Children who are learning to walk again need many correct steps in each session. In most clinics two therapists lift the child and move the feet by hand, and they tire long before the child does. Rehabilitation clinics need a robotic gait trainer for children: a machine that holds the child upright in a harness and moves both feet through a natural step. It must also let a child who has some strength drive the steps.

One therapist fetches the child from a wheelchair, sets the relief of body weight and runs the session. Child and therapist must each be able to stop the stepping at once. The child watches a 40 inch television (VESA 200 x 200, M6), and a 15 inch laptop needs a place nearby. The machine stands free on a clinic floor, with nothing fixed to the building, and is wiped down daily.

The maker is a small steel-frame workshop building 60 a year. It works without injection moulds or casting dies, and its tumbling barrel takes pieces up to 300 mm.

| Need | Target or limit |
|---|---|
| Rated user load | 150 kg |
| Stride, adjustable | at least 250 to 310 mm |
| Stepping rate | up to 30 strides a minute |
| Hand support height | 700 to 1,050 mm |
| Lifting stroke | at least 1,700 mm |
| Transfer straight back from the stepping place | at least 1,100 mm |
| Clear width for a wheelchair | at least 750 mm |
| Chest girth | 600 to 730 mm |
| Sideways push of a shin on its support | 100 N |
| Supporting frame, length x width x height | 3,700 x 1,100 x 2,650 mm at most |
| Total mass | 280 kg at most |
| Mains supply of the stepping machine | 220 V, 300 W |
| Protection | IP20 |

# The design

**Where the 150 kg can go**

The rated load takes two paths. It can hang in the harness, anywhere between the stepping place and the wheelchair, or stand on one footplate. I take 1,500 N for the user and 170 N for the hoist and spreader. The hanging load is worst at the rear end of the transfer, where it tries to tip a frame that may not be bolted down. The standing load is worst at the toe of a footplate.

**One crank for both feet**

Driven leg braces would need a motor at each hip and knee, four in all, and refitting to every child's thigh and shank. I move the feet instead. Two opposed cranks on one shaft each carry the front of a long link, and the tail of each link moves along the floor. The feet then follow flat ovals half a turn apart, with one motor.

The tail could hang on a rocker. At a 310 mm stride it travels about 320 mm, and a 400 mm rocker would raise and lower it by 34 mm. A polyurethane roller on a flat stainless track avoids that. A printed shoe on the roller's axle steers between two guide bars and hooks under them.

Four holes in each crank, at radii of 112, 132, 152 and 172 mm, give strides of about 224 to 344 mm. The link is 28 x 4 mm S355 tube. With 1,500 N at the toe, 536 mm from the pin on an 815 mm span, it bends with 275 N m, or 173 MPa.

**Torque at the crank**

A 150 kg user standing mid-foot puts 296 N on the crank pin, which at 152 mm is 45 N m. The motor gives 0.64 N m x 32 x 2.5 x 0.9 = 46 N m. At the longest stride the same user needs 51 N m, above the rated torque, but only while the crank passes level. At the toe and the longest stride the need is 513 N x 0.172 m = 88 N m, against a 90 N m peak. That is the tightest margin in the drive, and it isn't shown while the 0.9 is an estimate: the peak must be measured at the crank, and the motor enlarged if it falls short.

A worm gear would be compact, but a child could not drive it backward. I use a right-angle planetary gearbox and a toothed belt, with a spring brake on the motor. The belt pulls 600 N at rated torque and is good for 1,500 N. The shaft runs in two 6205 bearings in one turned cartridge.

**A frame that cannot be bolted down**

A mast alone, without rear legs, would carry 1,670 N at 2.82 m. Shared by two 60 x 30 x 4 mm stiles of 8.8 cm³ each, that is 267 MPa, above the 235 MPa yield of S235. So two ladder legs stand at the rear and leave the end open for the wheelchair. At mid-span the two beams see 1,670 x 2.28 / 4 = 950 N m, or 54 MPa.

The hoist's travel ends 540 mm behind the legs. With the rear feet under the legs, load and hoist would tip with 167 kg x 0.54 m = 90 kg m, against about 142 kg m from floor frame, mast, beams, rail and television. That is a margin of only 1.6. So the rear feet stand 180 mm behind the legs, at the ends of the floor tubes. There load and hoist tip with 167 kg x 0.36 m = 60 kg m. The frame weighs about 148 kg and holds with 142 + 148 x 0.18 = 169 kg m, so it balances about 450 kg.

A rearward pull on the hanging load acts at the rail's stop, 2.28 m up. It takes (169 - 60) x 9.81 / 2.28 = 470 N to tip the frame. With 2 mm walls the frame would hold only about 110 kg m, and 215 N would do it. The 4 mm walls are ballast. The legs stand close to the rear feet, where weight helps little, so they have 2 mm walls.

With the load at rest, each rear foot carries up to 1,350 N. On the point of tipping the two carry all 315 kg, or 1,545 N each, which bends each floor tube with at most 1,545 x 0.18 = 278 N m. The tube lies flat and has 3.2 cm³ left across the leg's bolt holes, so it sees 87 MPa.

A stop bolted into the rail holds the hoist to that travel, so it halts under the beam's end. The rail runs on to a second stop at its own end.

**Lifting and carrying the child**

A four-wheeled trolley runs inside an aluminium rail. A sprung ball parks it over the middle of the tracks, and an estimated push of 100 N frees it. The drum winds a 38 x 1 mm belt on a 52 mm core. Wound right up, it holds about 2,280 mm, out to a radius of 37.4 mm: the 1,950 mm stroke and about two spare turns. At full coil the load needs 1,540 N x 37.5 mm = 58 N m. The worm gearmotor and an 18 to 75 tooth spur stage give 79 N m. Here self-locking is wanted, and a centrifugal catch backs it up.

A load cell above the hoist shows the relief. I leave springs out of the suspension, so the relief varies as the child rises and falls. How much must be worked out from the child's rise and the stretch of belt and harness; the buyer must then say whether a spring has to go in.

**What touches the child**

The vest is a back and two fronts on adjustable belts. Each shin support swings on a bronze bush between stops. Under the 100 N push its 20 x 8 mm stem sees 100 x 135 / 149 = 90 MPa at the upper ankle screw.

Two bought lifting columns carry the handrail. Together they lift 1,600 N. A full 1,500 N over one column would stall it. Stronger columns are needed, unless the buyer agrees to move the handrail only unloaded.

**Stops, power and cables**

One latching stop is on the therapist's pedestal and one on the handrail. They lie in series and cut crank and handrail without software. They do not reach the hoist, which has its own stops on its key panel and handset. The hoist runs on two 12 V batteries, so no cable trails along the rail. Whether separate stops will do is still a question for the buyer; if not, the hoist needs a radio stop.

One cable joins pedestal and stepper. Column leads run through the curved tubes that join the drive base to the side beams.

**Shapes for 60 a year**

Frames are sawn tube, welded and powder coated. Sheet parts are laser-cut and bent, shafts turned, and the two gears hobbed. Covers are vacuum-formed ABS, which needs only simple moulds, so their walls lean inward. Heel cups and shoes are printed in PA12. Small plates are tumbled. Larger sheet gets a 0.3 mm chamfer where a hand meets it.

**Assembly and service**

The frames are welded and coated first. The cartridge, gearmotor and belt go on the tower, and the electronics tray closes the base from below. Cranks, links and handrail follow. On site the floor frame is levelled, mast, beam, legs and rail are bolted up, and the stepper is wheeled in from the rear. The trolley then rolls into the rail before its two rear stops are fitted.

Each crank is pinched on a square, so it slides off by hand and frees its cover. The lifting belt changes with the hoist still on its rail. Stride changes need a hexagon key and a spanner.

**Check against the brief**

- Rated load 150 kg: beams, floor tubes and link bars stay below yield at rest. Fatigue of the link bars and their welds isn't shown and must be worked out; a proof load is to be tested.
- Stride: met, about 224 to 344 mm in four steps.
- Rate: met, 3,000 / 80 = 37 strides a minute.
- Hand support: met, 620 to 1,180 mm.
- Lifting stroke: met, 1,950 mm of belt; the spreader's arms reach the floor after about 1,870 mm.
- Transfer: met, 1,234 mm. The harness must be lifted or the handrail lowered for the whole run.
- Wheelchair width: met, 830 mm between the leg nuts.
- Chest girth: estimated 540 to 810 mm; to be tested on children.
- Shin push: met, 90 MPa in S355.
- Frame size: met, about 3,350 x 980 x 2,400 mm.
- Mass: to be weighed; estimates lie between 230 and 260 kg.
- Mains: 220 V met. 300 W is missed at the supply's full output, which is 300 W, and 480 W for seconds, before its own losses. The drive's power must be limited, or the buyer asked to allow more.
- IP20: met; the base's vent slots are 4 mm wide.
- Daily wiping: not shown. IP20 keeps out no water, so cloths may only be damp, and coatings and harness must be tried with the clinic's cleaner.
- Stops: met for the therapist at the pedestal; the child's reach to the stop on the handrail is to be tested.
- Steps driven by the child: to be tested, since the child turns the motor through 80:1. The drag must be worked out first, and the drive set to offset it.
- Television and laptop: met, on a VESA 200 x 200 plate on the mast and on a separate cart.
- Volume: 60 a year needs no injection mould or casting die.

The weakest points are a hard pull on the hanging load, which reduces the tipping margin of 2.8 and at about 470 N uses it up, and the toe load at the longest stride.

Before the frame is released, a hard pull on the rated load at the end of its travel must be tested. If use can bring pulls near 470 N, the floor tubes and rear feet must reach further back.

design.py (build123d, millimetres) builds the pieces and their assembly, and ends with product, the parts list, where each made piece names the folder of its shop programs. Its other words: bodies: what moves as one, the first standing still; joins: how the copies of a body hold; joints: a tree, each at 0 in the pose drawn; stops: copies that meet at the end of a range; loops: pins that close a linkage; couples: gears, screws, belts and cables; followers: pushed along until they touch; cables: drawn only; order: each copy with the way it comes from, and how far; show: about six seconds of the product at work; beside: lies by the product; carries: the load of its use; yearly: how many are made in a year; spec: the ratings, loads, sizes and flows of such a product; drives: what moves each axis; tools: tool points with their payload. Part 1 of 7:

FILE: design.py
"""Pediatric robotic gait trainer: a crank stepper under a gantry with rail hoist, with its pedestal and media cart.

x runs from the gantry's nose to its open rear, z is up. The child faces the nose, so left is -y.
"""

from dataclasses import dataclass, replace
from functools import cache
from math import acos, asin, atan2, cos, degrees, hypot, pi, radians, sin, sqrt, tan

from build123d import *


X, Y, Z = Vector(1, 0, 0), Vector(0, 1, 0), Vector(0, 0, 1)
BOTH = (-1, 1)
PITCH = {3: 0.5, 4: 0.7, 5: 0.8, 6: 1.0, 8: 1.25, 10: 1.5, 12: 1.75}  # ISO 261, coarse
CLEAR = {3: 3.4, 4: 4.5, 5: 5.5, 6: 6.6, 8: 9, 10: 11, 12: 13.5}  # ISO 273, medium
WASHER_T = 2  # ISO 7089, M10
EDGE_BREAK = 0.3  # cut edges of sheet that a hand meets are tumbled, or on large pieces chamfered by so much


# ---------------------------------------------------------------- How stock is described


@dataclass(frozen=True)
class Section:
    """Stock along z: "box", "rect", "tube" or "round"; w lies along x, h along y."""

    kind: str
    w: float
    h: float = 0
    wall: float = 0
    r: float = 0

    def turned(self):
        return replace(self, w=self.h, h=self.w)


@dataclass(frozen=True)
class Drilled:
    """A drilled hole, at full diameter to its depth; thread is the length that is tapped, with a coarse pitch unless one is given."""

    at: Vector
    along: Vector
    d: float
    depth: float
    thread: float = 0
    pitch: float = 0


@dataclass(frozen=True)
class Cut:
    """A sawn length along z, with its mitres, its holes and the plane at which it stands."""

    section: Section
    length: float
    start: float = 0
    end: float = 0
    holes: tuple = ()
    plane: Plane = None

    def drilled(self, holes):
        """The same length with holes that are given where it stands."""
        local = self.plane.to_local_coords
        return replace(self, holes=tuple(replace(h, at=local(Vector(h.at)), along=local(Vector(h.at) + h.along) - local(Vector(h.at))) for h in holes))


@dataclass(frozen=True)
class Bent:
    """Tube or rod that starts along +x and bends toward +y. Moves: a length, (angle, radius) or ("turn", angle)."""

    d: float
    wall: float
    moves: tuple
    holes: tuple = ()


@dataclass(frozen=True)
class Turned:
    """A round piece along z. outside, bore: (d, z where that step ends); grooves: (d, z, width); taps: (end, d, length); thread: (d, length) on the last step."""

    outside: tuple
    bore: tuple = ()
    grooves: tuple = ()
    inner_grooves: tuple = ()
    taps: tuple = ()
    thread: tuple = ()
    edge: float = 0.5
    start: float = 0

    @property
    def end(self):
        return self.outside[-1][1]


def mitred(outline, section, plane):
    """The tubes of a frame that turns right at each corner of its outside edge."""
    legs = [Vector(b) - Vector(a) for a, b in zip(outline, outline[1:])]
    turns = [0, *(a.get_angle(b) / 2 for a, b in zip(legs, legs[1:])), 0]
    cuts = []
    for corner, leg, first, last in zip(outline, legs, turns, turns[1:]):
        ahead = leg.normalized()
        out = Z.cross(ahead)
        lost = [section.w / 2 * tan(radians(half)) for half in (first, last)]
        start = Vector(corner) - out * section.w / 2 + ahead * lost[0]
        stands = Plane(plane.location * Plane(start, x_dir=out, z_dir=ahead).location)
        cuts.append(Cut(section, leg.length - sum(lost), -first, last, plane=stands))
    return cuts


def sleeved(at, along, d, sleeve):
    """A bolt's hole across a tube; the near wall is opened for a crush sleeve, which stands on the far one."""
    return Drilled(at, along, CLEAR[d], sleeve.length + 5), Drilled(at, along, sleeve.section.w + 0.5, 5)


def polar(radius, angle):
    return radius * cos(radians(angle)), radius * sin(radians(angle))


def about(centre, points):
    return [(centre[0] + x, centre[1] + y) for x, y in points]


def corners(a, b):
    """The four points at plus and minus a and b."""
    return [(i * a, k * b) for i in BOTH for k in BOTH]


# ---------------------------------------------------------------- Sizes: gantry

TUBE_W, TUBE_H = 60, 30
FRAME_TUBE = Section("box", TUBE_W, TUBE_H, 4, 5)
LEG_TUBE = Section("box", TUBE_W, TUBE_H, 2, 4)
POST_TUBE = Section("box", 55, 25, 2, 4)  # slides in the leg
FLANGE_T = 6
FLOOR_Z = 25
FLOOR_TOP = FLOOR_Z + TUBE_H
STILE_Z = FLOOR_TOP + FLANGE_T
GANTRY_HEIGHT, GANTRY_LENGTH, GANTRY_HALF = 2400, 2520, 485
NOSE_HALF, NOSE_LENGTH = 260, 305
SIDE_Y = GANTRY_HALF - TUBE_W / 2
BOLT_SPREAD = 15  # the two bolts across a tube, from its middle
RIVET_NUT_D = 13
FRAME_SLEEVE, RAIL_SLEEVE = (Cut(Section("tube", d, wall=2.5), TUBE_H - FRAME_TUBE.wall) for d in (14, 16))
TV_SLEEVE = replace(FRAME_SLEEVE, length=TUBE_W - FRAME_TUBE.wall)

MAST_HALF = 110
MAST_Y = MAST_HALF - TUBE_H / 2
MAST_KNEES = ((0, 800), (235, 2095), (680, GANTRY_HEIGHT))
MAST_FOOT_HALF, MAST_BOLT_Y = 150, 134
MAST_RUNGS = ((0, 550), (1, 100), (1, 1190), (2, 85))  # which length of the mast, and how far along it
MAST_PLATE = (100, 110, 3)
SPLICE_X, BEAM_END = 855, 2850
BEAM_Z = GANTRY_HEIGHT - TUBE_W / 2
BEAM_UNDER = GANTRY_HEIGHT - TUBE_W
SPLICE_SCREWS = (735, 825, 885, 980)
SPLICE_BAR_FROM, SPLICE_BAR_TO = 712, 1003
SPLICE_SECTION = Section("rect", 50, 20)
CROSS_TUBES = (775, 940, 1420, 1890, 2310, 2810)

LEG_X, LEG_PITCH = 2310, 130
LEG_KNEE, LEG_TOP_HALF = 1670, 320
LEG_LIFT = 8  # the ladder starts above the weld round its post, and hangs on its bolts
LEG_RUNGS = ((0, 132), (0, 827), (0, 1522), (1, 80), (2, 85))
LEG_PLATE_LENGTH, LEG_BOLT_X = 240, 105
LEG_HOLES = (117, 208, 299, 390)  # the first and last carry bolts
LEG_POST_LENGTH = 400
GANTRY_FEET = (812, GANTRY_LENGTH - 30)  # the rear ones stand behind the legs, against tipping

RAIL_FROM, RAIL_TO = 640, 3340
RAIL_W, RAIL_H, RAIL_WALL = 60, 80, 3.5
RAIL_FLANGE, RAIL_SLOT, RAIL_ROOM = 5, 18, 57
RAIL_LIP, RAIL_NECK, RAIL_HEAD_SLOT = 5, 10.6, (26, 10.5)  # T-slot for the rail nuts
RAIL_PAD = (TUBE_W, 70, 4)
RAIL_TOP = BEAM_UNDER - RAIL_PAD[2]
RAIL_Z = RAIL_TOP - RAIL_H
RAIL_FLOOR = RAIL_Z + RAIL_FLANGE
STOP_SECTION, STOP_LENGTH = Section("rect", 50, 30), 75
STOP_SCREWS = [(y, x) for x in (28, 58) for y in (-18, 18)]  # across the rail, and from its end
BUFFER_LENGTH = 15
TROLLEY_LENGTH = 200
STOP_REACH = STOP_LENGTH + BUFFER_LENGTH + TROLLEY_LENGTH / 2
TRAVEL_STOP = RAIL_TO - BEAM_END - STOP_REACH  # from the rail's rear end: the hoist stops under the beam's end, where the gantry balances three times the rated load
STOP_MIDDLE = RAIL_FLANGE + STOP_SECTION.h / 2
HOIST_X, HOIST_Z = 1616, 2091  # over the middle of the tail rollers' tracks
# There a sprung ball in the trolley drops into a plate under the rail's roof. It holds about 100 N along the rail, and a firm pull frees it
DETENT_PLATE, DETENT_SEAT, DETENT_NOTCH, DETENT_SCREW_Y = (80, 52, 5), 6.2, (9, 3.6, 26), 20  # the notch at each end leads the ball in: its mouth, its tip, its length
DETENT_HOLES, DETENT_WASHER_T = [Drilled((0, k * DETENT_SCREW_Y, DETENT_PLATE[2]), -Z, 6, DETENT_PLATE[2] + 4, DETENT_PLATE[2] + 2) for k in BOTH], 1.6
PLUNGER_X, PLUNGER_D, PLUNGER_LENGTH, BALL_D, BALL_STROKE = 24, 12, 22, 8, 2.5
DETENT_X, DETENT_UNDER = HOIST_X + PLUNGER_X, RAIL_FLOOR + RAIL_ROOM - DETENT_PLATE[2]
PLUNGER_TOP, BALL_Z = DETENT_UNDER - 0.5, DETENT_UNDER - sqrt(BALL_D**2 - DETENT_SEAT**2) / 2
RAIL_CAP_T, CAP_SCREW_Y, CAP_SCREW_ZS = 2, 20, (12, 70)  # the lower two go into the stop, the upper two into the rail

TV_SIZE, TV_FACE_X, TV_Z, TV_DEPTH = (890, 505), 318, 1620, 50
VESA = corners(100, 100)  # VESA 200 x 200, M6
TV_PLATE = (240, 240, 3)
TV_ARM_SCREWS = (-18, 18)
CHARGER_SIZE, CHARGER_EAR_T, CHARGER_SCREW_Y = (52, 100, 32), 3, 59  # the hoist's charger hangs under the screen's rung, between the stiles
CHARGER_LEAD, CHARGER_PLUG = (-16, 25), 28  # where its lead leaves it, and how far the parked plug stands out

_, FLOOR_NOSE, FLOOR_CORNER, FLOOR_SIDE = mitred(
    [(NOSE_LENGTH, -GANTRY_HALF), (0, -NOSE_HALF), (0, NOSE_HALF), (NOSE_LENGTH, GANTRY_HALF), (GANTRY_LENGTH, GANTRY_HALF)],
    FRAME_TUBE, Plane.XY.offset(FLOOR_Z + TUBE_H / 2))
MAST_BOLTS = [(TUBE_W / 2 + dx, y) for dx, y in corners(BOLT_SPREAD, MAST_BOLT_Y)]
LEG_BOLTS = [(LEG_X + dx, SIDE_Y + dy) for dx, dy in corners(LEG_BOLT_X, BOLT_SPREAD)]
FLOOR_NOSE = FLOOR_NOSE.drilled(
    [hole for x, y in MAST_BOLTS for hole in sleeved((x, y, FLOOR_TOP), -Z, 8, FRAME_SLEEVE)] + [Drilled((TUBE_W / 2, 0, FLOOR_Z), Z, RIVET_NUT_D, 6)])
FLOOR_RIGHT = FLOOR_SIDE.drilled(
    [hole for x, y in LEG_BOLTS for hole in sleeved((x, y, FLOOR_TOP), -Z, 8, FRAME_SLEEVE)] + [Drilled((x, SIDE_Y, FLOOR_Z), Z, RIVET_NUT_D, 6) for x in GANTRY_FEET])
FLOOR_LEFT = replace(FLOOR_RIGHT, holes=tuple(replace(h, at=Vector(h.at.X, -h.at.Y, h.at.Z), along=-h.along) for h in FLOOR_RIGHT.holes))

MAST = mitred([(0, STILE_Z), *MAST_KNEES, (SPLICE_X, GANTRY_HEIGHT)], FRAME_TUBE, Plane.XZ.offset(-MAST_Y))
SPLICE_HOLES = [Drilled((x, MAST_HALF, BEAM_Z), -Y, CLEAR[10], 6) for x in SPLICE_SCREWS]
MAST_TOP_RIGHT = MAST[3].drilled(SPLICE_HOLES[:2])
MAST_TOP_LEFT = replace(MAST_TOP_RIGHT, holes=tuple(replace(h, at=Vector(h.at.X, -h.at.Y, h.at.Z), along=-h.along) for h in MAST_TOP_RIGHT.holes))
RUNG_LENGTH = 2 * (MAST_HALF - TUBE_H)
MAST_RUNG = Cut(FRAME_TUBE, RUNG_LENGTH)
CROSS_TUBE = Cut(FRAME_TUBE, RUNG_LENGTH, holes=sleeved((0, TUBE_H / 2, RUNG_LENGTH / 2), -Y, 10, RAIL_SLEEVE))
TV_RUNG = Cut(FRAME_TUBE, RUNG_LENGTH, holes=(
    *(hole for y in TV_ARM_SCREWS for hole in sleeved((-TUBE_W / 2, 0, RUNG_LENGTH / 2 + y), X, 8, TV_SLEEVE)),
    *(Drilled((0, TUBE_H / 2, RUNG_LENGTH / 2 + k * CHARGER_SCREW_Y), -Y, 4, 10, 7) for k in BOTH)))
TV_RUNG_X = round((MAST[1].plane.origin + MAST[1].plane.z_dir * (TV_Z - MAST[1].plane.origin.Z) / MAST[1].plane.z_dir.Z).X)
TV_ARM = Cut(Section("rect", 60, 20), TV_FACE_X - TV_DEPTH - TV_PLATE[2] - TV_RUNG_X - TUBE_W / 2,
             holes=tuple(Drilled((y, 0, 0), Z, 8, 19, 14) for y in TV_ARM_SCREWS))
FLANGE_BOLTS = [(LEG_X + dx, BEAM_Z + dz) for dx, dz in corners(LEG_BOLT_X, BOLT_SPREAD)]
BEAM = Cut(FRAME_TUBE, BEAM_END - SPLICE_X, plane=Plane((SPLICE_X, MAST_Y, BEAM_Z), x_dir=Z, z_dir=X)).drilled(
    SPLICE_HOLES[2:] + [hole for x, z in FLANGE_BOLTS for hole in sleeved((x, MAST_HALF, z), -Y, 8, FRAME_SLEEVE)])
SPLICE_BAR = Cut(SPLICE_SECTION, SPLICE_BAR_TO - SPLICE_BAR_FROM,
                 plane=Plane((SPLICE_BAR_FROM, MAST_HALF - FRAME_TUBE.wall - SPLICE_SECTION.h / 2, BEAM_Z), x_dir=Z, z_dir=X)).drilled(
    [Drilled((x, MAST_HALF - FRAME_TUBE.wall, BEAM_Z), -Y, 10, 26, 23) for x in SPLICE_SCREWS])

LEG = mitred([(-GANTRY_HALF, STILE_Z + LEG_LIFT), (-GANTRY_HALF, LEG_KNEE), (-LEG_TOP_HALF, GANTRY_HEIGHT), (-MAST_HALF - FLANGE_T, GANTRY_HEIGHT)], LEG_TUBE, Plane.YZ)
LEG_LOWER = LEG[0].drilled([Drilled((0, -GANTRY_HALF, z), Y, CLEAR[8], TUBE_W + 1) for z in LEG_HOLES])
LEG_POST = Cut(POST_TUBE, LEG_POST_LENGTH, holes=tuple(Drilled((POST_TUBE.w / 2, 0, z - STILE_Z), -X, CLEAR[8], POST_TUBE.w + 1) for z in LEG_HOLES))
LEG_RUNG = Cut(LEG_TUBE, LEG_PITCH - TUBE_H)

RAIL_LENGTH = RAIL_TO - RAIL_FROM
RAIL_HALF_OUTLINE = (  # x across, y up from the underside
    (RAIL_NECK / 2, RAIL_H), (RAIL_W / 2 - 2, RAIL_H), (RAIL_W / 2, RAIL_H - 2), (RAIL_W / 2, 2), (RAIL_W / 2 - 2, 0), (RAIL_SLOT / 2, 0),
    (RAIL_SLOT / 2, RAIL_FLANGE), (RAIL_W / 2 - RAIL_WALL, RAIL_FLANGE), (RAIL_W / 2 - RAIL_WALL, RAIL_FLANGE + RAIL_ROOM))
RAIL_T_SLOT = ((RAIL_HEAD_SLOT[0] / 2, RAIL_H - RAIL_LIP - RAIL_HEAD_SLOT[1]), (RAIL_HEAD_SLOT[0] / 2, RAIL_H - RAIL_LIP), (RAIL_NECK / 2, RAIL_H - RAIL_LIP))
RAIL_OUTLINE = [*RAIL_T_SLOT, *RAIL_HALF_OUTLINE, *[(-x, y) for x, y in (*RAIL_T_SLOT, *RAIL_HALF_OUTLINE)[::-1]]]
RAIL_HOLES = [Drilled((y, 0, z), Y, CLEAR[6], RAIL_FLANGE + 1) for y, x in STOP_SCREWS for z in (x, RAIL_LENGTH - TRAVEL_STOP - x, RAIL_LENGTH - x)]
RAIL_HOLES += [Drilled((k * CAP_SCREW_Y, CAP_SCREW_ZS[1], z), way, 5, 16, 12) for z, way in ((0, Z), (RAIL_LENGTH, -Z)) for k in BOTH]
RAIL_HOLES += [Drilled((k * DETENT_SCREW_Y, RAIL_H, DETENT_X - RAIL_FROM), -Y, CLEAR[6], RAIL_H - RAIL_FLANGE - RAIL_ROOM + 1) for k in BOTH]
RAIL_STOP = Cut(STOP_SECTION, STOP_LENGTH, holes=(
    *(Drilled((y, -STOP_SECTION.h / 2, x), Y, 6, 18, 14) for y, x in STOP_SCREWS), Drilled((0, 0, STOP_LENGTH), -Z, 6, 16, 12),
    *(Drilled((k * CAP_SCREW_Y, CAP_SCREW_ZS[0] - STOP_MIDDLE, 0), Z, 5, 16, 12) for k in BOTH)))
RAIL_NUT_SIZE = (25, 10, 60)  # bears on 860 mm2 of the slot's lips
RAIL_NUT = Cut(Section("rect", *RAIL_NUT_SIZE[:2]), RAIL_NUT_SIZE[2], holes=(Drilled((0, RAIL_NUT_SIZE[1] / 2, RAIL_NUT_SIZE[2] / 2), -Y, 10, 16, 13),))


# ---------------------------------------------------------------- Sizes: stepper (from the floor under its crank axis)

STEPPER_X = 830
BASE_FRONT, BASE_REAR, BASE_HALF, BASE_UNDER, BASE_TOP, BASE_T = -300, 255, 80, 27, 80, 3
BASE_INNER = BASE_HALF - BASE_T
EAR_AT, EAR_R = (308, 45), 18
CARRY_ROD = Cut(Section("round", 14), 2 * BASE_HALF)
INLET_AT, INLET_HOLE = (-157, 51), (47, 28)  # IEC 60320 C14 module
EARTH_AT = (-215, 51)
GLAND_AT = (27, 55)
END_LIP = 18
TRAY_T, CLINCH_HOLE = 1.5, 5.4  # for M4 self-clinching nuts
TRAY_SCREWS = [(x, k * 55) for x in (BASE_FRONT + 16, BASE_REAR - 16) for k in BOTH]
BASE_WINDOWS, WINDOW_YS = ((-110, 15), (45, 130)), (-6, 58)  # under the covers: a hand reaches the plugs and the fuse, and warm air rises; over the mains the top is shut
WINDOW_R, DAM_T, DAM_H = 10, 5, 12  # a dam stands round each window, against what runs in under the covers
LEAD_WAYS = {"motor": (62, 16), "encoder": (110, 32)}
TOP_SCREWS_AT, FRONT_SCREWS = about((-255, 0), corners(22, 22)), [(k * 48, 52) for k in BOTH]
SUPPLY_AT, SUPPLY_SIZE, SUPPLY_SCREWS = (-197, -25), (130, 86, 43), corners(45, 30)
DRIVE_AT, DRIVE_SIZE, DRIVE_SCREWS = (109, 0), (118, 76, 33), corners(50, 25)
VENT_ROWS = ((SUPPLY_AT[0] - 10, 45), (DRIVE_AT[0], 56), (DRIVE_AT[0], -56))  # in the tray: air in at the supply, out at the drive
VENT_SLOT, VENT_PITCH, VENT_COUNT = (26, 4), 10, 9
RESISTOR_AT, RESISTOR_SIZE, RESISTOR_SCREWS = (208, 0), (36, 100, 20), [(0, -40), (0, 40)]
BOARD_AT, BOARD_SIZE, BOARD_SCREWS, BOARD_T, STANDOFF = (-45, 0), (130, 100), corners(60, 45), 1.6, 10
BOARD_PLUGS = {  # the middle of each connector on the control board
    "supply": (-56, -32), "pedestal": (-58, 27), "drive power": (56, -32), "drive signals": (58, 8),
    "left column": (40, 6), "right column": (45, 36), "brake": (28, 43), "index": (-30, 25), "handrail stop": (-24, 43)}
STEPPER_FOOT_SEAT = 14

OUTRIGGER_X, OUTRIGGER_Z, OUTRIGGER_SLOPE, OUTRIGGER_TIP = -275, 59, 10, 35
OUTRIGGER = Cut(Section("box", 30, 45, 2.5, 3), 112, -OUTRIGGER_SLOPE, -OUTRIGGER_TIP)
OUTRIGGER_FOOT_Y = 168
OUTRIGGER_UNDER = OUTRIGGER_Z - 15 / cos(radians(OUTRIGGER_SLOPE)) - (OUTRIGGER_FOOT_Y - BASE_HALF) * tan(radians(OUTRIGGER_SLOPE))
FOOT_STUB = Cut(Section("round", 18), OUTRIGGER_UNDER - STEPPER_FOOT_SEAT, end=-OUTRIGGER_SLOPE, holes=(Drilled((0, 0, 0), Z, 8, 21, 18),))
WHEEL_AT, WHEEL_D, WHEEL_W, TAB_Y, TAB_T = (-350, 47), 65, 22, 150, 4

CRANK_Z, CRANK_RADIUS, CRANK_ANGLE = 312, 152, 8
STRIDE_HOLES = [CRANK_RADIUS + 20 * k for k in range(-2, 2)]  # the tracks take the longest stride
CRANK_Y, CRANK_T, CRANK_W, CRANK_LENGTH, CRANK_SQUARE = 85, 12, 22, 196, 14
CRANK_FACE = CRANK_Y + CRANK_T
# Each crank's hub is slit at a corner of its square, and one screw draws it shut: with that slack, the crank slides off by hand and frees its cover
CRANK_HUB_R, CRANK_TAIL, CRANK_SLIT, PINCH_X = 17, 24, 2, -17
PINCH_HOLES = (Drilled((PINCH_X, CRANK_W / 2, CRANK_T / 2), -Y, 6, CRANK_W + 4, CRANK_W + 2), Drilled((PINCH_X, CRANK_W / 2, CRANK_T / 2), -Y, CLEAR[6], CRANK_W / 2 - 1))
END_WASHER_T = 3

# The drive inside the covers
TOWER_Y, TOWER_T = -20, 8
TOWER_BACK = TOWER_Y - TOWER_T
TOWER_OUTLINE = ((-155, BASE_TOP), (196, BASE_TOP), (196, 205, 15), (88, 318, 40), (0, 385, 60), (-100, 305, 25), (-155, 150, 30))
TOWER_WINDOW = ((-45, 125, 15), (10, 125, 15), (70, 225, 15), (-45, 225, 15))
TOWER_RIBS, RIB_SIZE, BRACE_SIZE = (-120, 32), (36, 65, 5), (88, 45, 5)
BEARING_YS, END_PLAY = (-27, 35.7), 0.3
CARTRIDGE_FLANGE = TOWER_Y + 8
CARTRIDGE = Turned(((62, TOWER_Y), (90, CARTRIDGE_FLANGE), (62, 56)), bore=((44, BEARING_YS[0]), (52, 56)),
                   inner_grooves=((55, BEARING_YS[1] + 15 + END_PLAY - 0.15, 2.15),), start=-30)  # 6205 seats H7, DIN 472 groove
CARTRIDGE_SCREWS = [polar(38, 45 + 90 * k) for k in range(4)]
PULLEY_FROM, PULLEY_TO, PULLEY_WIDTH = -60.5, -31, 28
SHAFT_END, SHAFT_SQUARE = CRANK_FACE - 0.5, CRANK_SQUARE - 0.03
SQUARE_PILOT, PILOT_LENGTH = CRANK_SQUARE - 0.4, 1
CRANKSHAFT = Turned(
    ((18, -CRANK_Y), (22, PULLEY_TO), (25, BEARING_YS[0] + 15), (31, BEARING_YS[1]), (25, 54), (22, CRANK_Y), (18, SHAFT_END)),
    grooves=((21, PULLEY_FROM - 1.3, 1.3),), taps=((-1, 8, 18), (1, 8, 18)), start=-SHAFT_END)  # 6205 seats k6, DIN 471 groove
KEY_Y, KEY_W, KEY_LENGTH, KEY_DEPTH = -46, 6, 22, 3.5  # DIN 6885 A
BELT_PITCH, BELT_WIDTH, BELT_BACK, BELT_CORD = 8, 25, 2.3, 0.69  # S8M; it pulls 600 N at the rated torque
LARGE_TEETH, SMALL_TEETH, GEARBOX_RATIO = 60, 24, 32
LARGE_R, SMALL_R = (teeth * BELT_PITCH / 2 / pi - BELT_CORD for teeth in (LARGE_TEETH, SMALL_TEETH))
BELT_CENTRES, BELT_SLOPE = 215.1, 44  # for a belt of 776
BUSH_LENGTH, BUSH_DS = 25.4, (47.5, 44)  # taper bush 1210
GEARBOX_X, GEARBOX_Z = BELT_CENTRES * cos(radians(BELT_SLOPE)), CRANK_Z - BELT_CENTRES * sin(radians(BELT_SLOPE))
FLANGE_60, PILOT_60 = [polar(35, 45 + 90 * k) for k in range(4)], 50  # 60 mm servo flange, on the motor and on both faces of the gearbox: four screws on 70, pilot 50
TENSION_TRAVEL = 6
MOTOR_FACE, MOTOR_AXIS, HUB_SCREW_AT = -62, -56, 18
INDEX_R, INDEX_PITCH = 55, 1  # M8 x 1 barrel, IEC 60947-5-2

COVER_HALF, COVER_WALL, COVER_DRAFT, COVER_EDGE, COVER_GAP, COVER_LIFT = 75, 2.6, 3, 22, 1, 1.5
SEAM_WEB, SEAM_LAP, SEAM_LAP_T = 2.4, 6, 1.5  # a T of rubber: the covers squeeze its web, and lap its flange
COVER_OUTLINE = ((-215, 20, 0), (255, 20, 0), (255, 200, 85), (-5, 460, 86), (-215, 176, 60))
COVER_RECESS = ((-162, 150, 9), (-80, 176, 60), (-25, 178, 60), (30, 208, 60), (128, 218, 9), (20, 300, 0), (-28, 300, 0))
COVER_BOSS_R, RECESS_DEPTH, COVER_WASHER_T = 70, 4.5, 1
COVER_SCREWS = ((-138, 106), (78, 122), (-86, 280), (86, 280))
POST_LENGTH = 2 * (COVER_HALF - COVER_WALL)
COVER_POST = Cut(Section("round", 10), POST_LENGTH, holes=(Drilled((0, 0, 0), Z, 5, 17, 13), Drilled((0, 0, POST_LENGTH), -Z, 5, 17, 13)))

SIDE_FRONT, SIDE_REAR, SIDE_CAP, SIDE_BEAM_Y, SIDE_HALF = 378, 1140, 31, 255, 40
SIDE_UNDER, SIDE_TOP, SIDE_T, SIDE_PLATE_T = 22, 72, 2.5, 6
SIDE_FEET = (415, 1095)
ELBOW_X, ELBOW_Z, ELBOW_R, ELBOW_FLANGE, ELBOW_SCREW, ELBOW_FOOT_Y = 158, 50, 100, (74, 36, 4), 28, 135
ELBOW = Bent(25, 2, (SIDE_BEAM_Y - BASE_HALF - ELBOW_FLANGE[2] - ELBOW_R, (90, ELBOW_R), SIDE_FRONT - ELBOW_FLANGE[2] - ELBOW_X - ELBOW_R))
SADDLE_T = 12
SADDLE_HOLE = Drilled((0, STEPPER_FOOT_SEAT - ELBOW_Z, SADDLE_T / 2), Y, 8, 32, 29)
DECK_FRONT, DECK_REAR, DECK_TOP, DECK_T = 566, 1018, 50, 2
DECK_HALF = SIDE_BEAM_Y - SIDE_HALF
DECK_TUBE = Section("box", 50, 25, 2.5, 3)
DECK_CROSS, DECK_SLEEPER = Cut(DECK_TUBE, 2 * DECK_HALF), Cut(DECK_TUBE, DECK_REAR - DECK_FRONT - 2 * DECK_TUBE.w)
TRACK_Y, TRACK_HALF, TRACK_T, TRACK_HEIGHT, TRACK_X = 80, 46, 2.5, 21, (DECK_FRONT + DECK_REAR) / 2
TRACK_STUDS = corners(110, 36)
GUIDE_Y, GUIDE_Z, GUIDE_LENGTH = 33, 64, DECK_REAR - DECK_FRONT - 2 * TRACK_T
GUIDE_BAR = Cut(Section("rect", 16, 10), GUIDE_LENGTH, holes=(Drilled((0, 0, 0), Z, 5, 16, 12), Drilled((0, 0, GUIDE_LENGTH), -Z, 5, 16, 12)))

COLUMN_X, COLUMN_SIZE, COLUMN_STEP, COLUMN_TOP, COLUMN_STAGE = 680, (40, 56), 5, 562, 490
COLUMN_SCREWS, COLUMN_SCREW_Z = (-117, -39, -11, 120), 40
COLUMN_LIP, COLUMN_LUG = 4, 15
COLUMN_BOX = 135  # half the length of its motor box
HANDRAIL_Z, HANDRAIL_TRAVEL, HANDRAIL_D, HANDRAIL_R = 900, 280, 28, 85
HANDRAIL_FRONT, HANDRAIL_DROP_X, HANDLE_END, HANDLE_Z = 425, 928, 1158, 628
TOP_PLATE, TOP_PLATE_Z, TOP_SCREWS, STUB_X = (72, 56, 10), 854, corners(10, 17), 26
TOP_THREAD = 18  # in the head of a column
STUB_FOOT = HANDRAIL_Z - TOP_PLATE_Z - TOP_PLATE[2]
STUB = Cut(Section("round", 18), STUB_FOOT - 10, holes=(Drilled((0, 0, 0), Z, 8, 16, 13),))  # its top is coped to the handrail
# A second stop is clamped on the outside of the right handrail, in reach of the child and of whoever stands by
STOP_BOX_X, STOP_BOX, STOP_BOX_Y, STOP_CLAMP, STOP_CLAMP_SCREW, STOP_LEAD_Z = 780, (60, 60, 52), 47, (30, 18), 20, -20
HANDLE_LEG, DROP_LEG = HANDLE_END - HANDRAIL_DROP_X - HANDRAIL_R, HANDRAIL_Z - HANDLE_Z - 2 * HANDRAIL_R
GRIP_LEG, QUARTER = HANDRAIL_DROP_X - HANDRAIL_FRONT - 2 * HANDRAIL_R, (90, HANDRAIL_R)
HANDRAIL = Bent(HANDRAIL_D, 4, (
    HANDLE_LEG, QUARTER, DROP_LEG, ("turn", 180), QUARTER, GRIP_LEG, ("turn", -90), QUARTER, 2 * (SIDE_BEAM_Y - HANDRAIL_R),
    QUARTER, GRIP_LEG, ("turn", 90), QUARTER, DROP_LEG, ("turn", 180), QUARTER, HANDLE_LEG))

# ---------------------------------------------------------------- Sizes: links (from the crank pin, x along the bar)

HEAD_FACE, HEAD_W, HEAD_REAR, HEAD_EDGE = 138, 38, 54, 1
HEAD_OUTLINE = ((-40, -31, 18), (14, -31, 40), (HEAD_REAR, -20, 3), (HEAD_REAR, 20, 3), (14, 31, 40), (-40, 31, 18))
HEAD_MOUTH, HEAD_BORE, HEAD_LIP = 26, 35.02, 5.7  # 6003 seat H7
PIN_BEARINGS = (5.9, 23.9)  # from the head's outer face
HEAD_GROOVE = (37, PIN_BEARINGS[1] + 10, 1.6)  # DIN 472
NOSE_HOLE = Drilled((HEAD_OUTLINE[0][0], 0, HEAD_W / 2), X, 5, 14, 10)
PIN_SHOULDER = HEAD_FACE - CRANK_FACE
# The pin is a sleeve that stays in its link. One screw clamps it on the crank, so a hexagon key and a spanner change the stride; 6003 seats k5
CRANK_PIN = Turned(((17.01, PIN_BEARINGS[1] + 10), (22, PIN_SHOULDER)), bore=((10.2, PIN_SHOULDER),), start=PIN_BEARINGS[0] + 0.3)
PIN_SPACER = Turned(((22, PIN_BEARINGS[1] - PIN_BEARINGS[0] - 10),), bore=((17.2, PIN_BEARINGS[1] - PIN_BEARINGS[0] - 10),), edge=0.3)
BAR_Y, BAR_Z, BAR_JOG_AT, BAR_JOG = 121, -1.5, 390, (25, 75)
# The bar runs on through the cap to a bulkhead, so the two take its moment as a couple. At the cap it is welded only at its sides, on its neutral axis
BAR_END, BULKHEAD_T = 640, 6
JOG_LEG = (BAR_Y - TRACK_Y - 2 * BAR_JOG[1] * (1 - cos(radians(BAR_JOG[0])))) / sin(radians(BAR_JOG[0]))
JOG_LENGTH = 2 * BAR_JOG[1] * sin(radians(BAR_JOG[0])) + JOG_LEG * cos(radians(BAR_JOG[0]))
LINK_BAR = Bent(28, 4, (BAR_JOG_AT - HEAD_REAR, BAR_JOG, JOG_LEG, ("turn", 180), BAR_JOG, BAR_END - BAR_JOG_AT - JOG_LENGTH))
AXLE_AT, FORK_ANGLE = (815, -93), 47
CARRIER_FRONT, CARRIER_HALF, CARRIER_INNER, CARRIER_T, CARRIER_TOP_T, CARRIER_CAP_T = 538, 20, 22, 3, 6, 4
FORK_KNEE, FORK_LENGTH = AXLE_AT[0] + AXLE_AT[1] / tan(radians(FORK_ANGLE)), -AXLE_AT[1] / sin(radians(FORK_ANGLE))
FORK_OPEN = 43
ROLLER_D, ROLLER_W = 80, 28
ROLLER_CORE, ROLLER_SEAT = 40, 27.98  # 6001 seats N7
AXLE_Z = DECK_TOP + TRACK_T + ROLLER_D / 2
ROLLER_AXLE = Turned(((12, 2 * CARRIER_INNER),), taps=((-1, 8, 12), (1, 8, 12)))
SLEEVE_D, SLEEVE_LENGTH = 16, CARRIER_INNER - ROLLER_W / 2 - END_PLAY
ROLLER_SLEEVE = Turned(((SLEEVE_D, SLEEVE_LENGTH),), bore=((12.1, SLEEVE_LENGTH),), edge=0.3)
SHOE_HALF, SHOE_LIP = 34, 8
SHOE_OVER_TRACK, SHOE_UNDER_BAR, SHOE_BESIDE_BAR, SHOE_IN_FORK = 2, 1, 1.5, 0.4  # its clearances

SOLE_SCREWS, BRACKET_FROM, BRACKET_TO = (575, 668), 546, 730
SOLE_SLEEVE = Cut(Section("tube", 10, wall=1.5), 18)
BRACKET = Cut(Section("box", 40, 20, 2, 3), BRACKET_TO - BRACKET_FROM, holes=(
    *(hole for x in SOLE_SCREWS for hole in sleeved((0, 10, x - BRACKET_FROM), -Y, 6, SOLE_SLEEVE)),
    *(Drilled((20, 0, z), -X, 7, 41) for z in (12, 50, 75, 100, 145, 170))))
SOLE_Z, SOLE_T, SOLE_HALF, SOLE_TOE, HEEL_X, PAD_T = CARRIER_HALF + 20, 4, 50, 536, 722, 4
SOLE_TOP, HEEL_FROM = SOLE_Z + SOLE_T, 690
HEEL_SCREWS = [(716, -32), (716, 32)]
HEEL_PROFILE = ((HEEL_FROM, SOLE_TOP), (790, SOLE_TOP), (790, 140), (746, 140, 10), (HEEL_FROM, SOLE_TOP + 14))
HEEL_WINDOW = ((742, SOLE_TOP + PAD_T), (790, SOLE_TOP + PAD_T), (790, 96), (756, 96, 8))
STRAP_T, STRAP_R, STRAP_TAIL, STRAP_WRAP, RIVET_HOLE = 2, 40, 16, 150, 4.2
TOE_STRAP, INSTEP_STRAP = (562, 38, 28), (612, 50, 52)  # where it starts, its width, its upright leg
STRAP_RIVETS = [(x + width / 2, k * (STRAP_R - STRAP_T - STRAP_TAIL / 2)) for x, width, _ in (TOE_STRAP, INSTEP_STRAP) for k in BOTH]
ANKLE_OUTLINE = ((588, 44, 4), (620, 28, 6), (688, 32, 6), (690, 60, 15), (735, 120, 10), (710, 149, 25), (674, 150, 20), (626, 98, 90))
ANKLE_HOLE, ANKLE_SCREWS = (654, 81, 30), ((686, 105), (706, 128))  # the shin support swings on the lower screw, in the solid plate; the upper one is its stop
ANKLE_RANGE, ANKLE_BORE, ANKLE_WASHER_T = (-40, 30), 10, 2  # degrees forward and back; a stride takes about -38 to 14
ANKLE_T, CUFF_T, LEG_PUSH = 5, 3, 100  # for a leg that pushes sideways on its cuff with so many newtons
ANKLE_GRIP = ANKLE_T + ANKLE_WASHER_T + 0.5
ANKLE_BUSH = Turned(((ANKLE_BORE - 0.05, ANKLE_GRIP), (20, ANKLE_GRIP + 2.5)), bore=((6.2, ANKLE_GRIP + 2.5),), edge=0.2)
CUFF_SCREWS, STEM_W, STEM_T = ((688, 190), (675, 220)), 20, 8
CUFF_OUTLINE = ((680, 176, 5), (701, 182, 5), (694, 222, 8), (712, 238, 8), (700, 294, 10), (634, 278, 10), (647, 220, 8), (666, 212, 8))
SHIN_AT, SHIN_LEAN, SHIN_W, SHIN_R = (671, 258), 14, 38, 42
LEFT_LEAN = 22


# ---------------------------------------------------------------- Sizes: trolley and weighing housing (heights from the floor)

TROLLEY_PLAY, TROLLEY_AXLE_X, TROLLEY_SCREW_X = 1, 72, 48
TROLLEY_WHEEL_D, TROLLEY_HUB, TROLLEY_H = 50, 12, RAIL_ROOM - DETENT_PLATE[2] - 2 * TROLLEY_PLAY
TROLLEY_UNDER, TROLLEY_AXLE_Z = RAIL_FLOOR + TROLLEY_PLAY, RAIL_FLOOR + TROLLEY_WHEEL_D / 2
KEY_WAY = 13  # a hexagon key comes down to the hanger's screw through the bar, the upper shell and the carriage
TROLLEY_BAR = Cut(Section("rect", 20, TROLLEY_H), TROLLEY_LENGTH,
                  plane=Plane((-TROLLEY_LENGTH / 2, 0, TROLLEY_UNDER + TROLLEY_H / 2), x_dir=Y, z_dir=X)).drilled(
    [hole for k in BOTH for hole in (Drilled((k * TROLLEY_AXLE_X, -10, TROLLEY_AXLE_Z), Y, 10, 21), Drilled((k * TROLLEY_SCREW_X, 0, TROLLEY_UNDER), Z, 10, 33, 27))]
    + [Drilled((0, 0, TROLLEY_UNDER), Z, KEY_WAY, TROLLEY_H + 1), Drilled((PLUNGER_X, 0, TROLLEY_UNDER + TROLLEY_H), -Z, PLUNGER_D, PLUNGER_LENGTH + 10, PLUNGER_LENGTH + 3)])
CLIP_Y = TROLLEY_BAR.section.w / 2 + TROLLEY_HUB
TROLLEY_AXLE = Turned(((9.95, CLIP_Y + 3),), grooves=((8, -CLIP_Y - 1.1, 1.1), (8, CLIP_Y, 1.1)), edge=0.3, start=-CLIP_Y - 3)  # DIN 6799 grooves
SHELL_WALL, SEAL_H, SEAL_SQUEEZE = 2.5, 10, 0.9
HOUSING_PLAN, HOUSING_Z, HOUSING_DEPTH, HOUSING_EDGE = (282, 330, 50), 2208, 38, 12
THINNING = 0.8  # of the vacuum-formed sides against the crown
HOUSING_INSIDE = SEAL_H / 2 + HOUSING_DEPTH - SHELL_WALL
CARRIAGE, CARRIAGE_TOP, HOUSING_SCREWS = (200, 120, 8), HOUSING_Z + HOUSING_INSIDE, corners(85, 45)
CARRIAGE_UNDER = CARRIAGE_TOP - CARRIAGE[2]
TROLLEY_SLEEVE = Turned(((15, TROLLEY_UNDER - CARRIAGE_TOP),), bore=((10.5, TROLLEY_UNDER - CARRIAGE_TOP),), edge=0.3)
HOUSING_POST_LENGTH = 2 * HOUSING_INSIDE - CARRIAGE[2]
HOUSING_POST = Cut(Section("round", 10), HOUSING_POST_LENGTH, holes=(Drilled((0, 0, 0), Z, 5, 17, 13), Drilled((0, 0, HOUSING_POST_LENGTH), -Z, 5, 17, 13)))
CELL_D, CELL_H, CELL_BOSS, CELL_SCREWS = 76, 28, 2, [polar(30, 30 + 60 * k) for k in range(6)]
CELL_SEAT, DOWEL_R = 16, 9.5  # the seat of the hanger's screw in the cell, and the place of the dowel that clocks the hoist
CELL_LEAD_AT = (93, -85)

# ---------------------------------------------------------------- Sizes: hoist (from its middle)

HOIST_PLAN = (286, 400, 125)
HOIST_SECTIONS = ((0, 0, 0), (20, 6, 24), (40, 23, 52), (54, 48, 70), (62.5, 82, 90))  # height over the rim, how far in, slope of the normal
HOIST_INSIDE = SEAL_H / 2 + HOIST_SECTIONS[-1][0] - SHELL_WALL
HOIST_SCREWS = [(x, k * 31) for x in (-26, 40) for k in BOTH]
KEYPAD, KEYPAD_T = (160, 86, 42), 3
KEYS, KEY_Z, KEY_FACE = [24 * k for k in range(-2, 3)], -22, -202
KEY_PANEL = 2
LIMIT_Y, LIMIT_HOLE, BELT_MOUTH, HANDSET_SOCKET_AT = 33, 26, 50, (-43, -90)
FEELER_ROOT, FEELER_LENGTH, FEELER_LEAN = 7, 28, 23  # its tip lies over a clevis link

# The winch inside the shells
CHASSIS_T, CHEEK_Y, CHASSIS_FRONT, CHASSIS_REAR = 4, 43, -45, 55
CHASSIS_FLOOR = CHASSIS_T - HOIST_INSIDE
HANGER_TOP = CARRIAGE_UNDER - CELL_H - CELL_BOSS - HOIST_Z
# The hanger's head lies under the chassis. A screw at 80 N m draws its face against the load cell; that joint opens only at 155 N m
HANGER_D, HANGER_SHOULDER = 25, HOIST_INSIDE - CHASSIS_T
HANGER = Turned(((32, HANGER_SHOULDER), (HANGER_D, HANGER_TOP)), taps=((1, 12, 25),), start=HANGER_SHOULDER - 5)
DOWEL_HOLE = Drilled((DOWEL_R, 0, HANGER_TOP), -Z, 3, 6)
LIFT_BELT_W, LIFT_BELT_T, COIL_R, DRUM_CORE, DRUM_D = 38, 1, 37, 52, 84  # the coil holds the whole stroke and two spare turns
ANCHOR_R, ANCHOR_SLOT, SLOT_FLOOR = 21.5, (39.6, 11, 3.2), 17  # the belt's sewn loop and its screw lie in a slot of the core, under the first turn
ANCHOR_AT, ANCHOR_WAY = (ANCHOR_R, 0), 12  # its screw comes out through the catch and the cheek, so the belt is changed with the hoist on its rail
DRUM_X = COIL_R + LIFT_BELT_T / 2
DRUM_FROM, WHEEL_FROM, DRUM_TO, DRUM_SEAT, WHEEL_BORE = -29, 28, 38, 31.98, 54
DRUM = Turned(((DRUM_D, WHEEL_FROM), (WHEEL_BORE - 0.1, DRUM_TO)), bore=((DRUM_SEAT, DRUM_FROM + 9), (27, DRUM_TO - 9), (DRUM_SEAT, DRUM_TO)), grooves=((DRUM_CORE, -20, 40),), start=DRUM_FROM)  # 6002 seats N7
DRUM_SCREWS, CATCH_SCREWS = [polar(34, 45 + 90 * k) for k in range(4)], [polar(ANCHOR_R, 90 * k) for k in (1, 2, 3)]
DRUM_HOLES = [Drilled((x, y, WHEEL_FROM), -Z, 6, 13, 11) for x, y in DRUM_SCREWS] + [Drilled((x, y, DRUM_FROM), Z, 6, 16, 12) for x, y in CATCH_SCREWS]
DRUM_HOLES += [Drilled((*ANCHOR_AT, DRUM_TO), -Z, 6, 23, 20), Drilled((*ANCHOR_AT, DRUM_FROM), Z, 6.2, 10)]
CATCH_T, CATCH_HUB, CATCH_GRIP, CATCH_FIXING = CHEEK_Y + DRUM_FROM - 1, 58, 6.5, [polar(35.5, 45 + 90 * k) for k in range(4)]
DRUM_AXLE = Turned(((20, DRUM_FROM), (14.98, CHEEK_Y)), taps=((-1, 8, 16), (1, 8, 16)), start=-CHEEK_Y)
DRUM_SPACER = Turned(((20, CHEEK_Y - DRUM_TO - END_PLAY),), bore=((15.1, CHEEK_Y - DRUM_TO - END_PLAY),), edge=0.3)
MODULE, WHEEL_TEETH, PINION_TEETH, BACKLASH, MESH_ANGLE = 1.5, 75, 18, 0.08, 203
WHEEL_BLANK = Turned(((MODULE * (WHEEL_TEETH + 2), DRUM_TO - WHEEL_FROM),), bore=((WHEEL_BORE, DRUM_TO - WHEEL_FROM),), edge=0.3)
WHEEL_HOLES = [Drilled((x, y, 0), Z, CLEAR[6], 11) for x, y in DRUM_SCREWS]
PINION_FROM, PINION_W, PINION_BORE, PINION_KEY = 27, 14, 12, (4, 7.8)  # DIN 6885 keyway: its width, and how far from the axis
PINION_BLANK = Turned(((MODULE * (PINION_TEETH + 2), PINION_W),), bore=((PINION_BORE, PINION_W),), edge=0.3)
PINION_AT = about((DRUM_X, 0), [polar(MODULE * (WHEEL_TEETH + PINION_TEETH) / 2, MESH_ANGLE)])[0]
WORM_SCREWS = [polar(25, MESH_ANGLE + 90 * k) for k in (-1, 0, 1)]
RIGHT_CHEEK = ((CHASSIS_FRONT, 30), (-62, 5, 10), (-62, -45, 10), (-35, CHASSIS_FLOOR), (CHASSIS_REAR, CHASSIS_FLOOR))
LEFT_CHEEK = ((CHASSIS_FRONT, 40), (4, 20, 15), (4, CHASSIS_FLOOR), (CHASSIS_REAR, CHASSIS_FLOOR), (72, -35, 10), (72, 35, 10))
MOUTH, MOUTH_SLOT, MOUTH_R, MOUTH_WINDOW, MOUTH_SCREWS = (44, 54, 10), (LIFT_BELT_W + 4, 5), 4, (20, 50), [(k * 17, 0) for k in BOTH]
WORM_AXIS, WORM_LENGTH = (27, -35), 144  # in the gear motor's own frame
WINDING_WAY = (CHEEK_Y + CHASSIS_T - WORM_AXIS[1], PINION_AT[1] + WORM_AXIS[0])  # a hexagon key through the seam lowers the patient by hand
BATTERY, BATTERY_Y, BATTERY_Z = (178, 35, 61), (-72, -107), -32
CRADLE_T, CRADLE_FRONT, CRADLE_SCREWS, BATTERY_STRAP_X = 2, -128, [(20, -47), (45, -47)], 74
RELAY_BOARD, RELAY_SCREWS, RELAY_Z, CRADLE_WALL = (150, 60), corners(55, 25), 6, 63
RELAY_PLUGS = {"battery": (-67, 23), "motor": (-26, 23), "cell": (65, 15), "encoder": (65, 4), "keys": (0, -25), "limits": (-20, -25), "handset": (-38, -25)}
# At the top the clevis links press both limit switches, and that sets the encoder's count. The way down ends by that count, or when the load cell feels a slack belt
CORD_RANGE = (-103, 1847)

# ---------------------------------------------------------------- Sizes: spreader and harness (heights from the floor)

SWIVEL_ANGLE, HUB_Z, HUB_SIZE, THRUST_T = 12, 1820, 40, 3
HUB = Cut(Section("rect", HUB_SIZE, HUB_SIZE), HUB_SIZE, holes=(Drilled((0, 0, 0), Z, 18, HUB_SIZE + 1),))
CLEVIS_SLEEVE_D, CLEVIS_HALF, CLEVIS_T, CLEVIS_W, CLEVIS_PITCH = 16, 20, 5, 20, 30
CLEVIS_PIN_D, CLEVIS_BORE, SWIVEL_D = 10, 10.2, 17.9  # the load bends the plain shank of a shoulder screw, with 105 MPa at the rated load
CLEVIS_Z = HUB_Z + HUB_SIZE / 2 + THRUST_T + END_PLAY + CLEVIS_SLEEVE_D / 2
PIN_HEAD_Z = HUB_Z - HUB_SIZE / 2 - THRUST_T
SWIVEL_PIN = Turned(((30, 0), (SWIVEL_D, CLEVIS_Z - PIN_HEAD_Z + 14)), start=-6)
SWIVEL_HOLE = Drilled((0, -SWIVEL_D / 2, CLEVIS_Z - PIN_HEAD_Z), Y, CLEVIS_BORE, SWIVEL_D + 1)
CLEVIS_SLEEVES = [Turned(((CLEVIS_SLEEVE_D, length),), bore=((CLEVIS_BORE, length),), edge=0.3) for length in (CLEVIS_HALF - SWIVEL_D / 2, 2 * CLEVIS_HALF)]
DROOP, ARM_CAP_T = 13, 4
ARM_D, ARM_ROOT, ARM_R, ARM_TIP = 30, 15, 700, 65
KEEPER_W, KEEPER_T, KEEPER_FROM, KEEPER_FOOT, KEEPER_SCREWS = 10, 0.5, -38, 18, (4, 13)  # a leaf on top of the arm shuts the hook's throat
KEEPER_LEG, KEEPER_FREE = (12.5, 2, 43.5), 3  # it is bent so many degrees further than it sits


def on_arm_top(distance):
    """A tapped hole in the top of an arm, so far past its bend."""
    ahead, down = Vector(polar(1, DROOP)), Vector(polar(1, DROOP + 90))
    return Drilled(X * ARM_ROOT + Y * ARM_R - down * (ARM_R + ARM_D / 2) + ahead * distance, down, 3, 9, 7)

ARM = Bent(ARM_D, 3, (ARM_ROOT, (DROOP, ARM_R), ARM_TIP), tuple(on_arm_top(ARM_TIP + KEEPER_FROM + along) for along in KEEPER_SCREWS))
YOKE_AT, YOKE_T, YOKE_EYE, YOKE_BAR = 20, 4, 13, 38  # along the hook; its bar is so far under the hook
HOOK_SUNK, HOOK_R, HOOK_CURL = 8, 15, 170
HOOK = Bent(10, 0, (HOOK_SUNK + YOKE_AT + YOKE_T / 2, (HOOK_CURL, HOOK_R), 4))
RISER_W, RISER_TOP_X, RISER_Y, RISER_KNEE_Z, RISER_END_Z, RISER_EYE = 38, 23, 46, 1150, 795, 30
# The vest is a back and two fronts, with a gap at each side; the girdle's wings lap its front. Both are drawn 690 round inside, and go from 540 to 810
VEST_PLAN, VEST_T, VEST_GAP = (180, 210, 40), 4, 10
VEST_R, VEST_HALF, VEST_SIDE = VEST_PLAN[2], VEST_PLAN[1] / 2 - VEST_PLAN[2], VEST_PLAN[0] - 2 * VEST_PLAN[2]  # its corners, and the flats between them
VEST_TOP, VEST_H, VEST_BIB, VEST_WING = 1100, 145, 35, 50
GIRDLE_TOP, GIRDLE_H, GIRDLE_WING = 880, 90, 60
BELT_W, BELT_TOPS = 25, (1095, 1040, 985)
SEAT_W, SEAT_TOP, SEAT_UNDER, SEAT_R = 84, 788, 745, 30
RISER_X = VEST_PLAN[0] / 2 + STRAP_T  # the risers lie over the belts, and the leg straps over the risers
SEAT_X, CROTCH_Y = RISER_X + STRAP_T, 21
# One webbing is sewn round an adjuster's middle bar; the other runs over that bar, and on as a tail with a sewn fold that can't pass
BAR_W, BAR_T, BAR_UNDER, ADJUSTER_HALF, TAIL, STOP_FOLD = 6, 3, 2 * STRAP_T, 14, 75, 12
RISER_BUCKLE_Z, LEG_BUCKLE_Z, SIDE_BUCKLE_X, BUCKLE_BAR_Y = 1118, 917, 20, 18
RISER_TAIL_Z, LEG_STRAP_TOP = RISER_BUCKLE_Z - ADJUSTER_HALF - TAIL, LEG_BUCKLE_Z + ADJUSTER_HALF + TAIL
DROOP_AT = Vector(0, HUB_SIZE / 2 + ARM_ROOT + ARM_R * sin(radians(DROOP)), HUB_Z - ARM_R * (1 - cos(radians(DROOP))))
ARM_END = Pos(DROOP_AT) * Rot(-90 - DROOP, 0, 0) * Pos(0, 0, ARM_TIP)  # z along the hook, y down the risers
RISER_TOP = ARM_END * Pos(0, YOKE_BAR, YOKE_AT + YOKE_T)


# ---------------------------------------------------------------- Sizes: control pedestal

PEDESTAL_AT, PEDESTAL_YAW, STAR_ANGLE = (-58, -885), 37, 22
STAR_R, STAR_HUB, GLIDE_H = 265, (60, 119), 42
POLE_FOOT, POLE_KNEE, POLE_R, TILT = 75, 1145, 100, 20
POLE_PLATE_AT, POLE_CABLE = 90, 45  # from the knee
POLE_PLATE, POLE_SCREWS = (70, 126, 6), corners(26, 45)
HUB_SCREW_Z, HUB_SCREW_LENGTH = 97, 25


def up_the_pole(distance, d, depth):
    """A hole from the console's side, so far past the pole's knee."""
    ahead, inward = Vector(polar(1, TILT)), Vector(polar(1, TILT + 90))
    return Drilled(X * (POLE_KNEE - POLE_FOOT) + ahead * distance - inward * 15, inward, d, depth)


POLE = Bent(30, 2, (POLE_KNEE - POLE_FOOT - POLE_R * tan(radians(TILT / 2)), (TILT, POLE_R), 135),
            (up_the_pole(POLE_CABLE, 14, 7),))
CONSOLE_WAIST, CONSOLE_TOP = ((82, 0, 6), (106, 98, 400), (150, 186, 25)), 402
CONSOLE_OUTLINE, FACE_OUTLINE = (  # the face stands over the box as a lip
    [*half, *[(-x, y, r) for x, y, r in half[::-1]]] for half in ((*CONSOLE_WAIST, (150, CONSOLE_TOP, 6)), (*CONSOLE_WAIST, (150, 428, 6), (60, 432, 1500))))
CONSOLE_KNEE, CONSOLE_DEPTH, CONSOLE_T, CONSOLE_BACK_T = 245, 55, 1.5, 2
CONSOLE_FACE = CONSOLE_DEPTH - CONSOLE_T
CONSOLE_SCREWS = [(k * x, y) for x, y in ((62, 25), (130, 385)) for k in BOTH]
CONSOLE_POST = Cut(Section("round", 10), CONSOLE_FACE - CONSOLE_BACK_T, holes=(Drilled((0, 0, 0), Z, 5, 17, 13),))
WINDOW, WINDOW_AT, PANEL_STUDS = (188, 128), (0, 305), corners(108, 55)
STOP_NECK = 32  # its cap stands a full stroke over the face's lip, so a flat hand latches it
STOP_BUTTON_AT = (0, CONSOLE_TOP, CONSOLE_BACK_T + CONSOLE_POST.length / 2)  # on top and over the pole, so a blow goes down into the base

# ---------------------------------------------------------------- Sizes: media cart

CART_AT, CART_YAW = (222, 949), 42
SHELF, SHELF_T, SHELF_LIP, SHELF_ZS = (400, 345), 2.5, 18, (110, 945)
CART_POST_X, CART_COLUMN_Y = 180, 130
SHELF_HOLES = ((-CART_POST_X, 0), (0, CART_COLUMN_Y - 7))  # screws hold a shelf by these while its lips are chamfered; an upright or the laptop covers them
CART_POST = Cut(Section("box", 30, 30, 1.5, 3), SHELF_ZS[1] - SHELF_T - SHELF_ZS[0])
STRIP_Z, STRIP_LENGTH, STRIP_SCREWS = 240, 180, (-70, 70)
CART_COLUMN = Cut(Section("box", 60, 25, 1.5, 3), CART_POST.length, holes=tuple(
    Drilled((0, 12.5, STRIP_Z + z - SHELF_ZS[0]), -Y, d, depth) for z in STRIP_SCREWS for d, depth in ((CLEAR[4], 26), (10, 3))))
CASTOR_D, CASTOR_H, CASTOR_TRAIL, CASTORS = 56, 78, 18, corners(172, 145)
CASTOR_STUB = Cut(Section("round", 20), SHELF_ZS[0] - SHELF_T - CASTOR_H, holes=(Drilled((0, 0, 0), Z, 8, 22, 17),))
BASKET_TOP, BASKET_DEPTH, RIM_D, WIRE_D, WIRE_R = 716, 140, 6, 4, 10
RIM_X, RIM_Y = CART_POST_X - (CART_POST.section.w + RIM_D) / 2, CART_COLUMN_Y - (CART_COLUMN.section.h + RIM_D) / 2
CROSS_WIRES, LONG_WIRES = [36 * k for k in range(-4, 5)], (-70, 0, 70)


def wire_u(d, leg, half):
    return Bent(d, 0, (leg - WIRE_R, (90, WIRE_R), 2 * (half - WIRE_R), (90, WIRE_R), leg - WIRE_R))


WIRE_IN, SET_DOWN = (RIM_D + WIRE_D) / 2, 0.04  # the wires sink into each other as they are welded
BASKET_RIM = wire_u(RIM_D, RIM_Y, RIM_X)
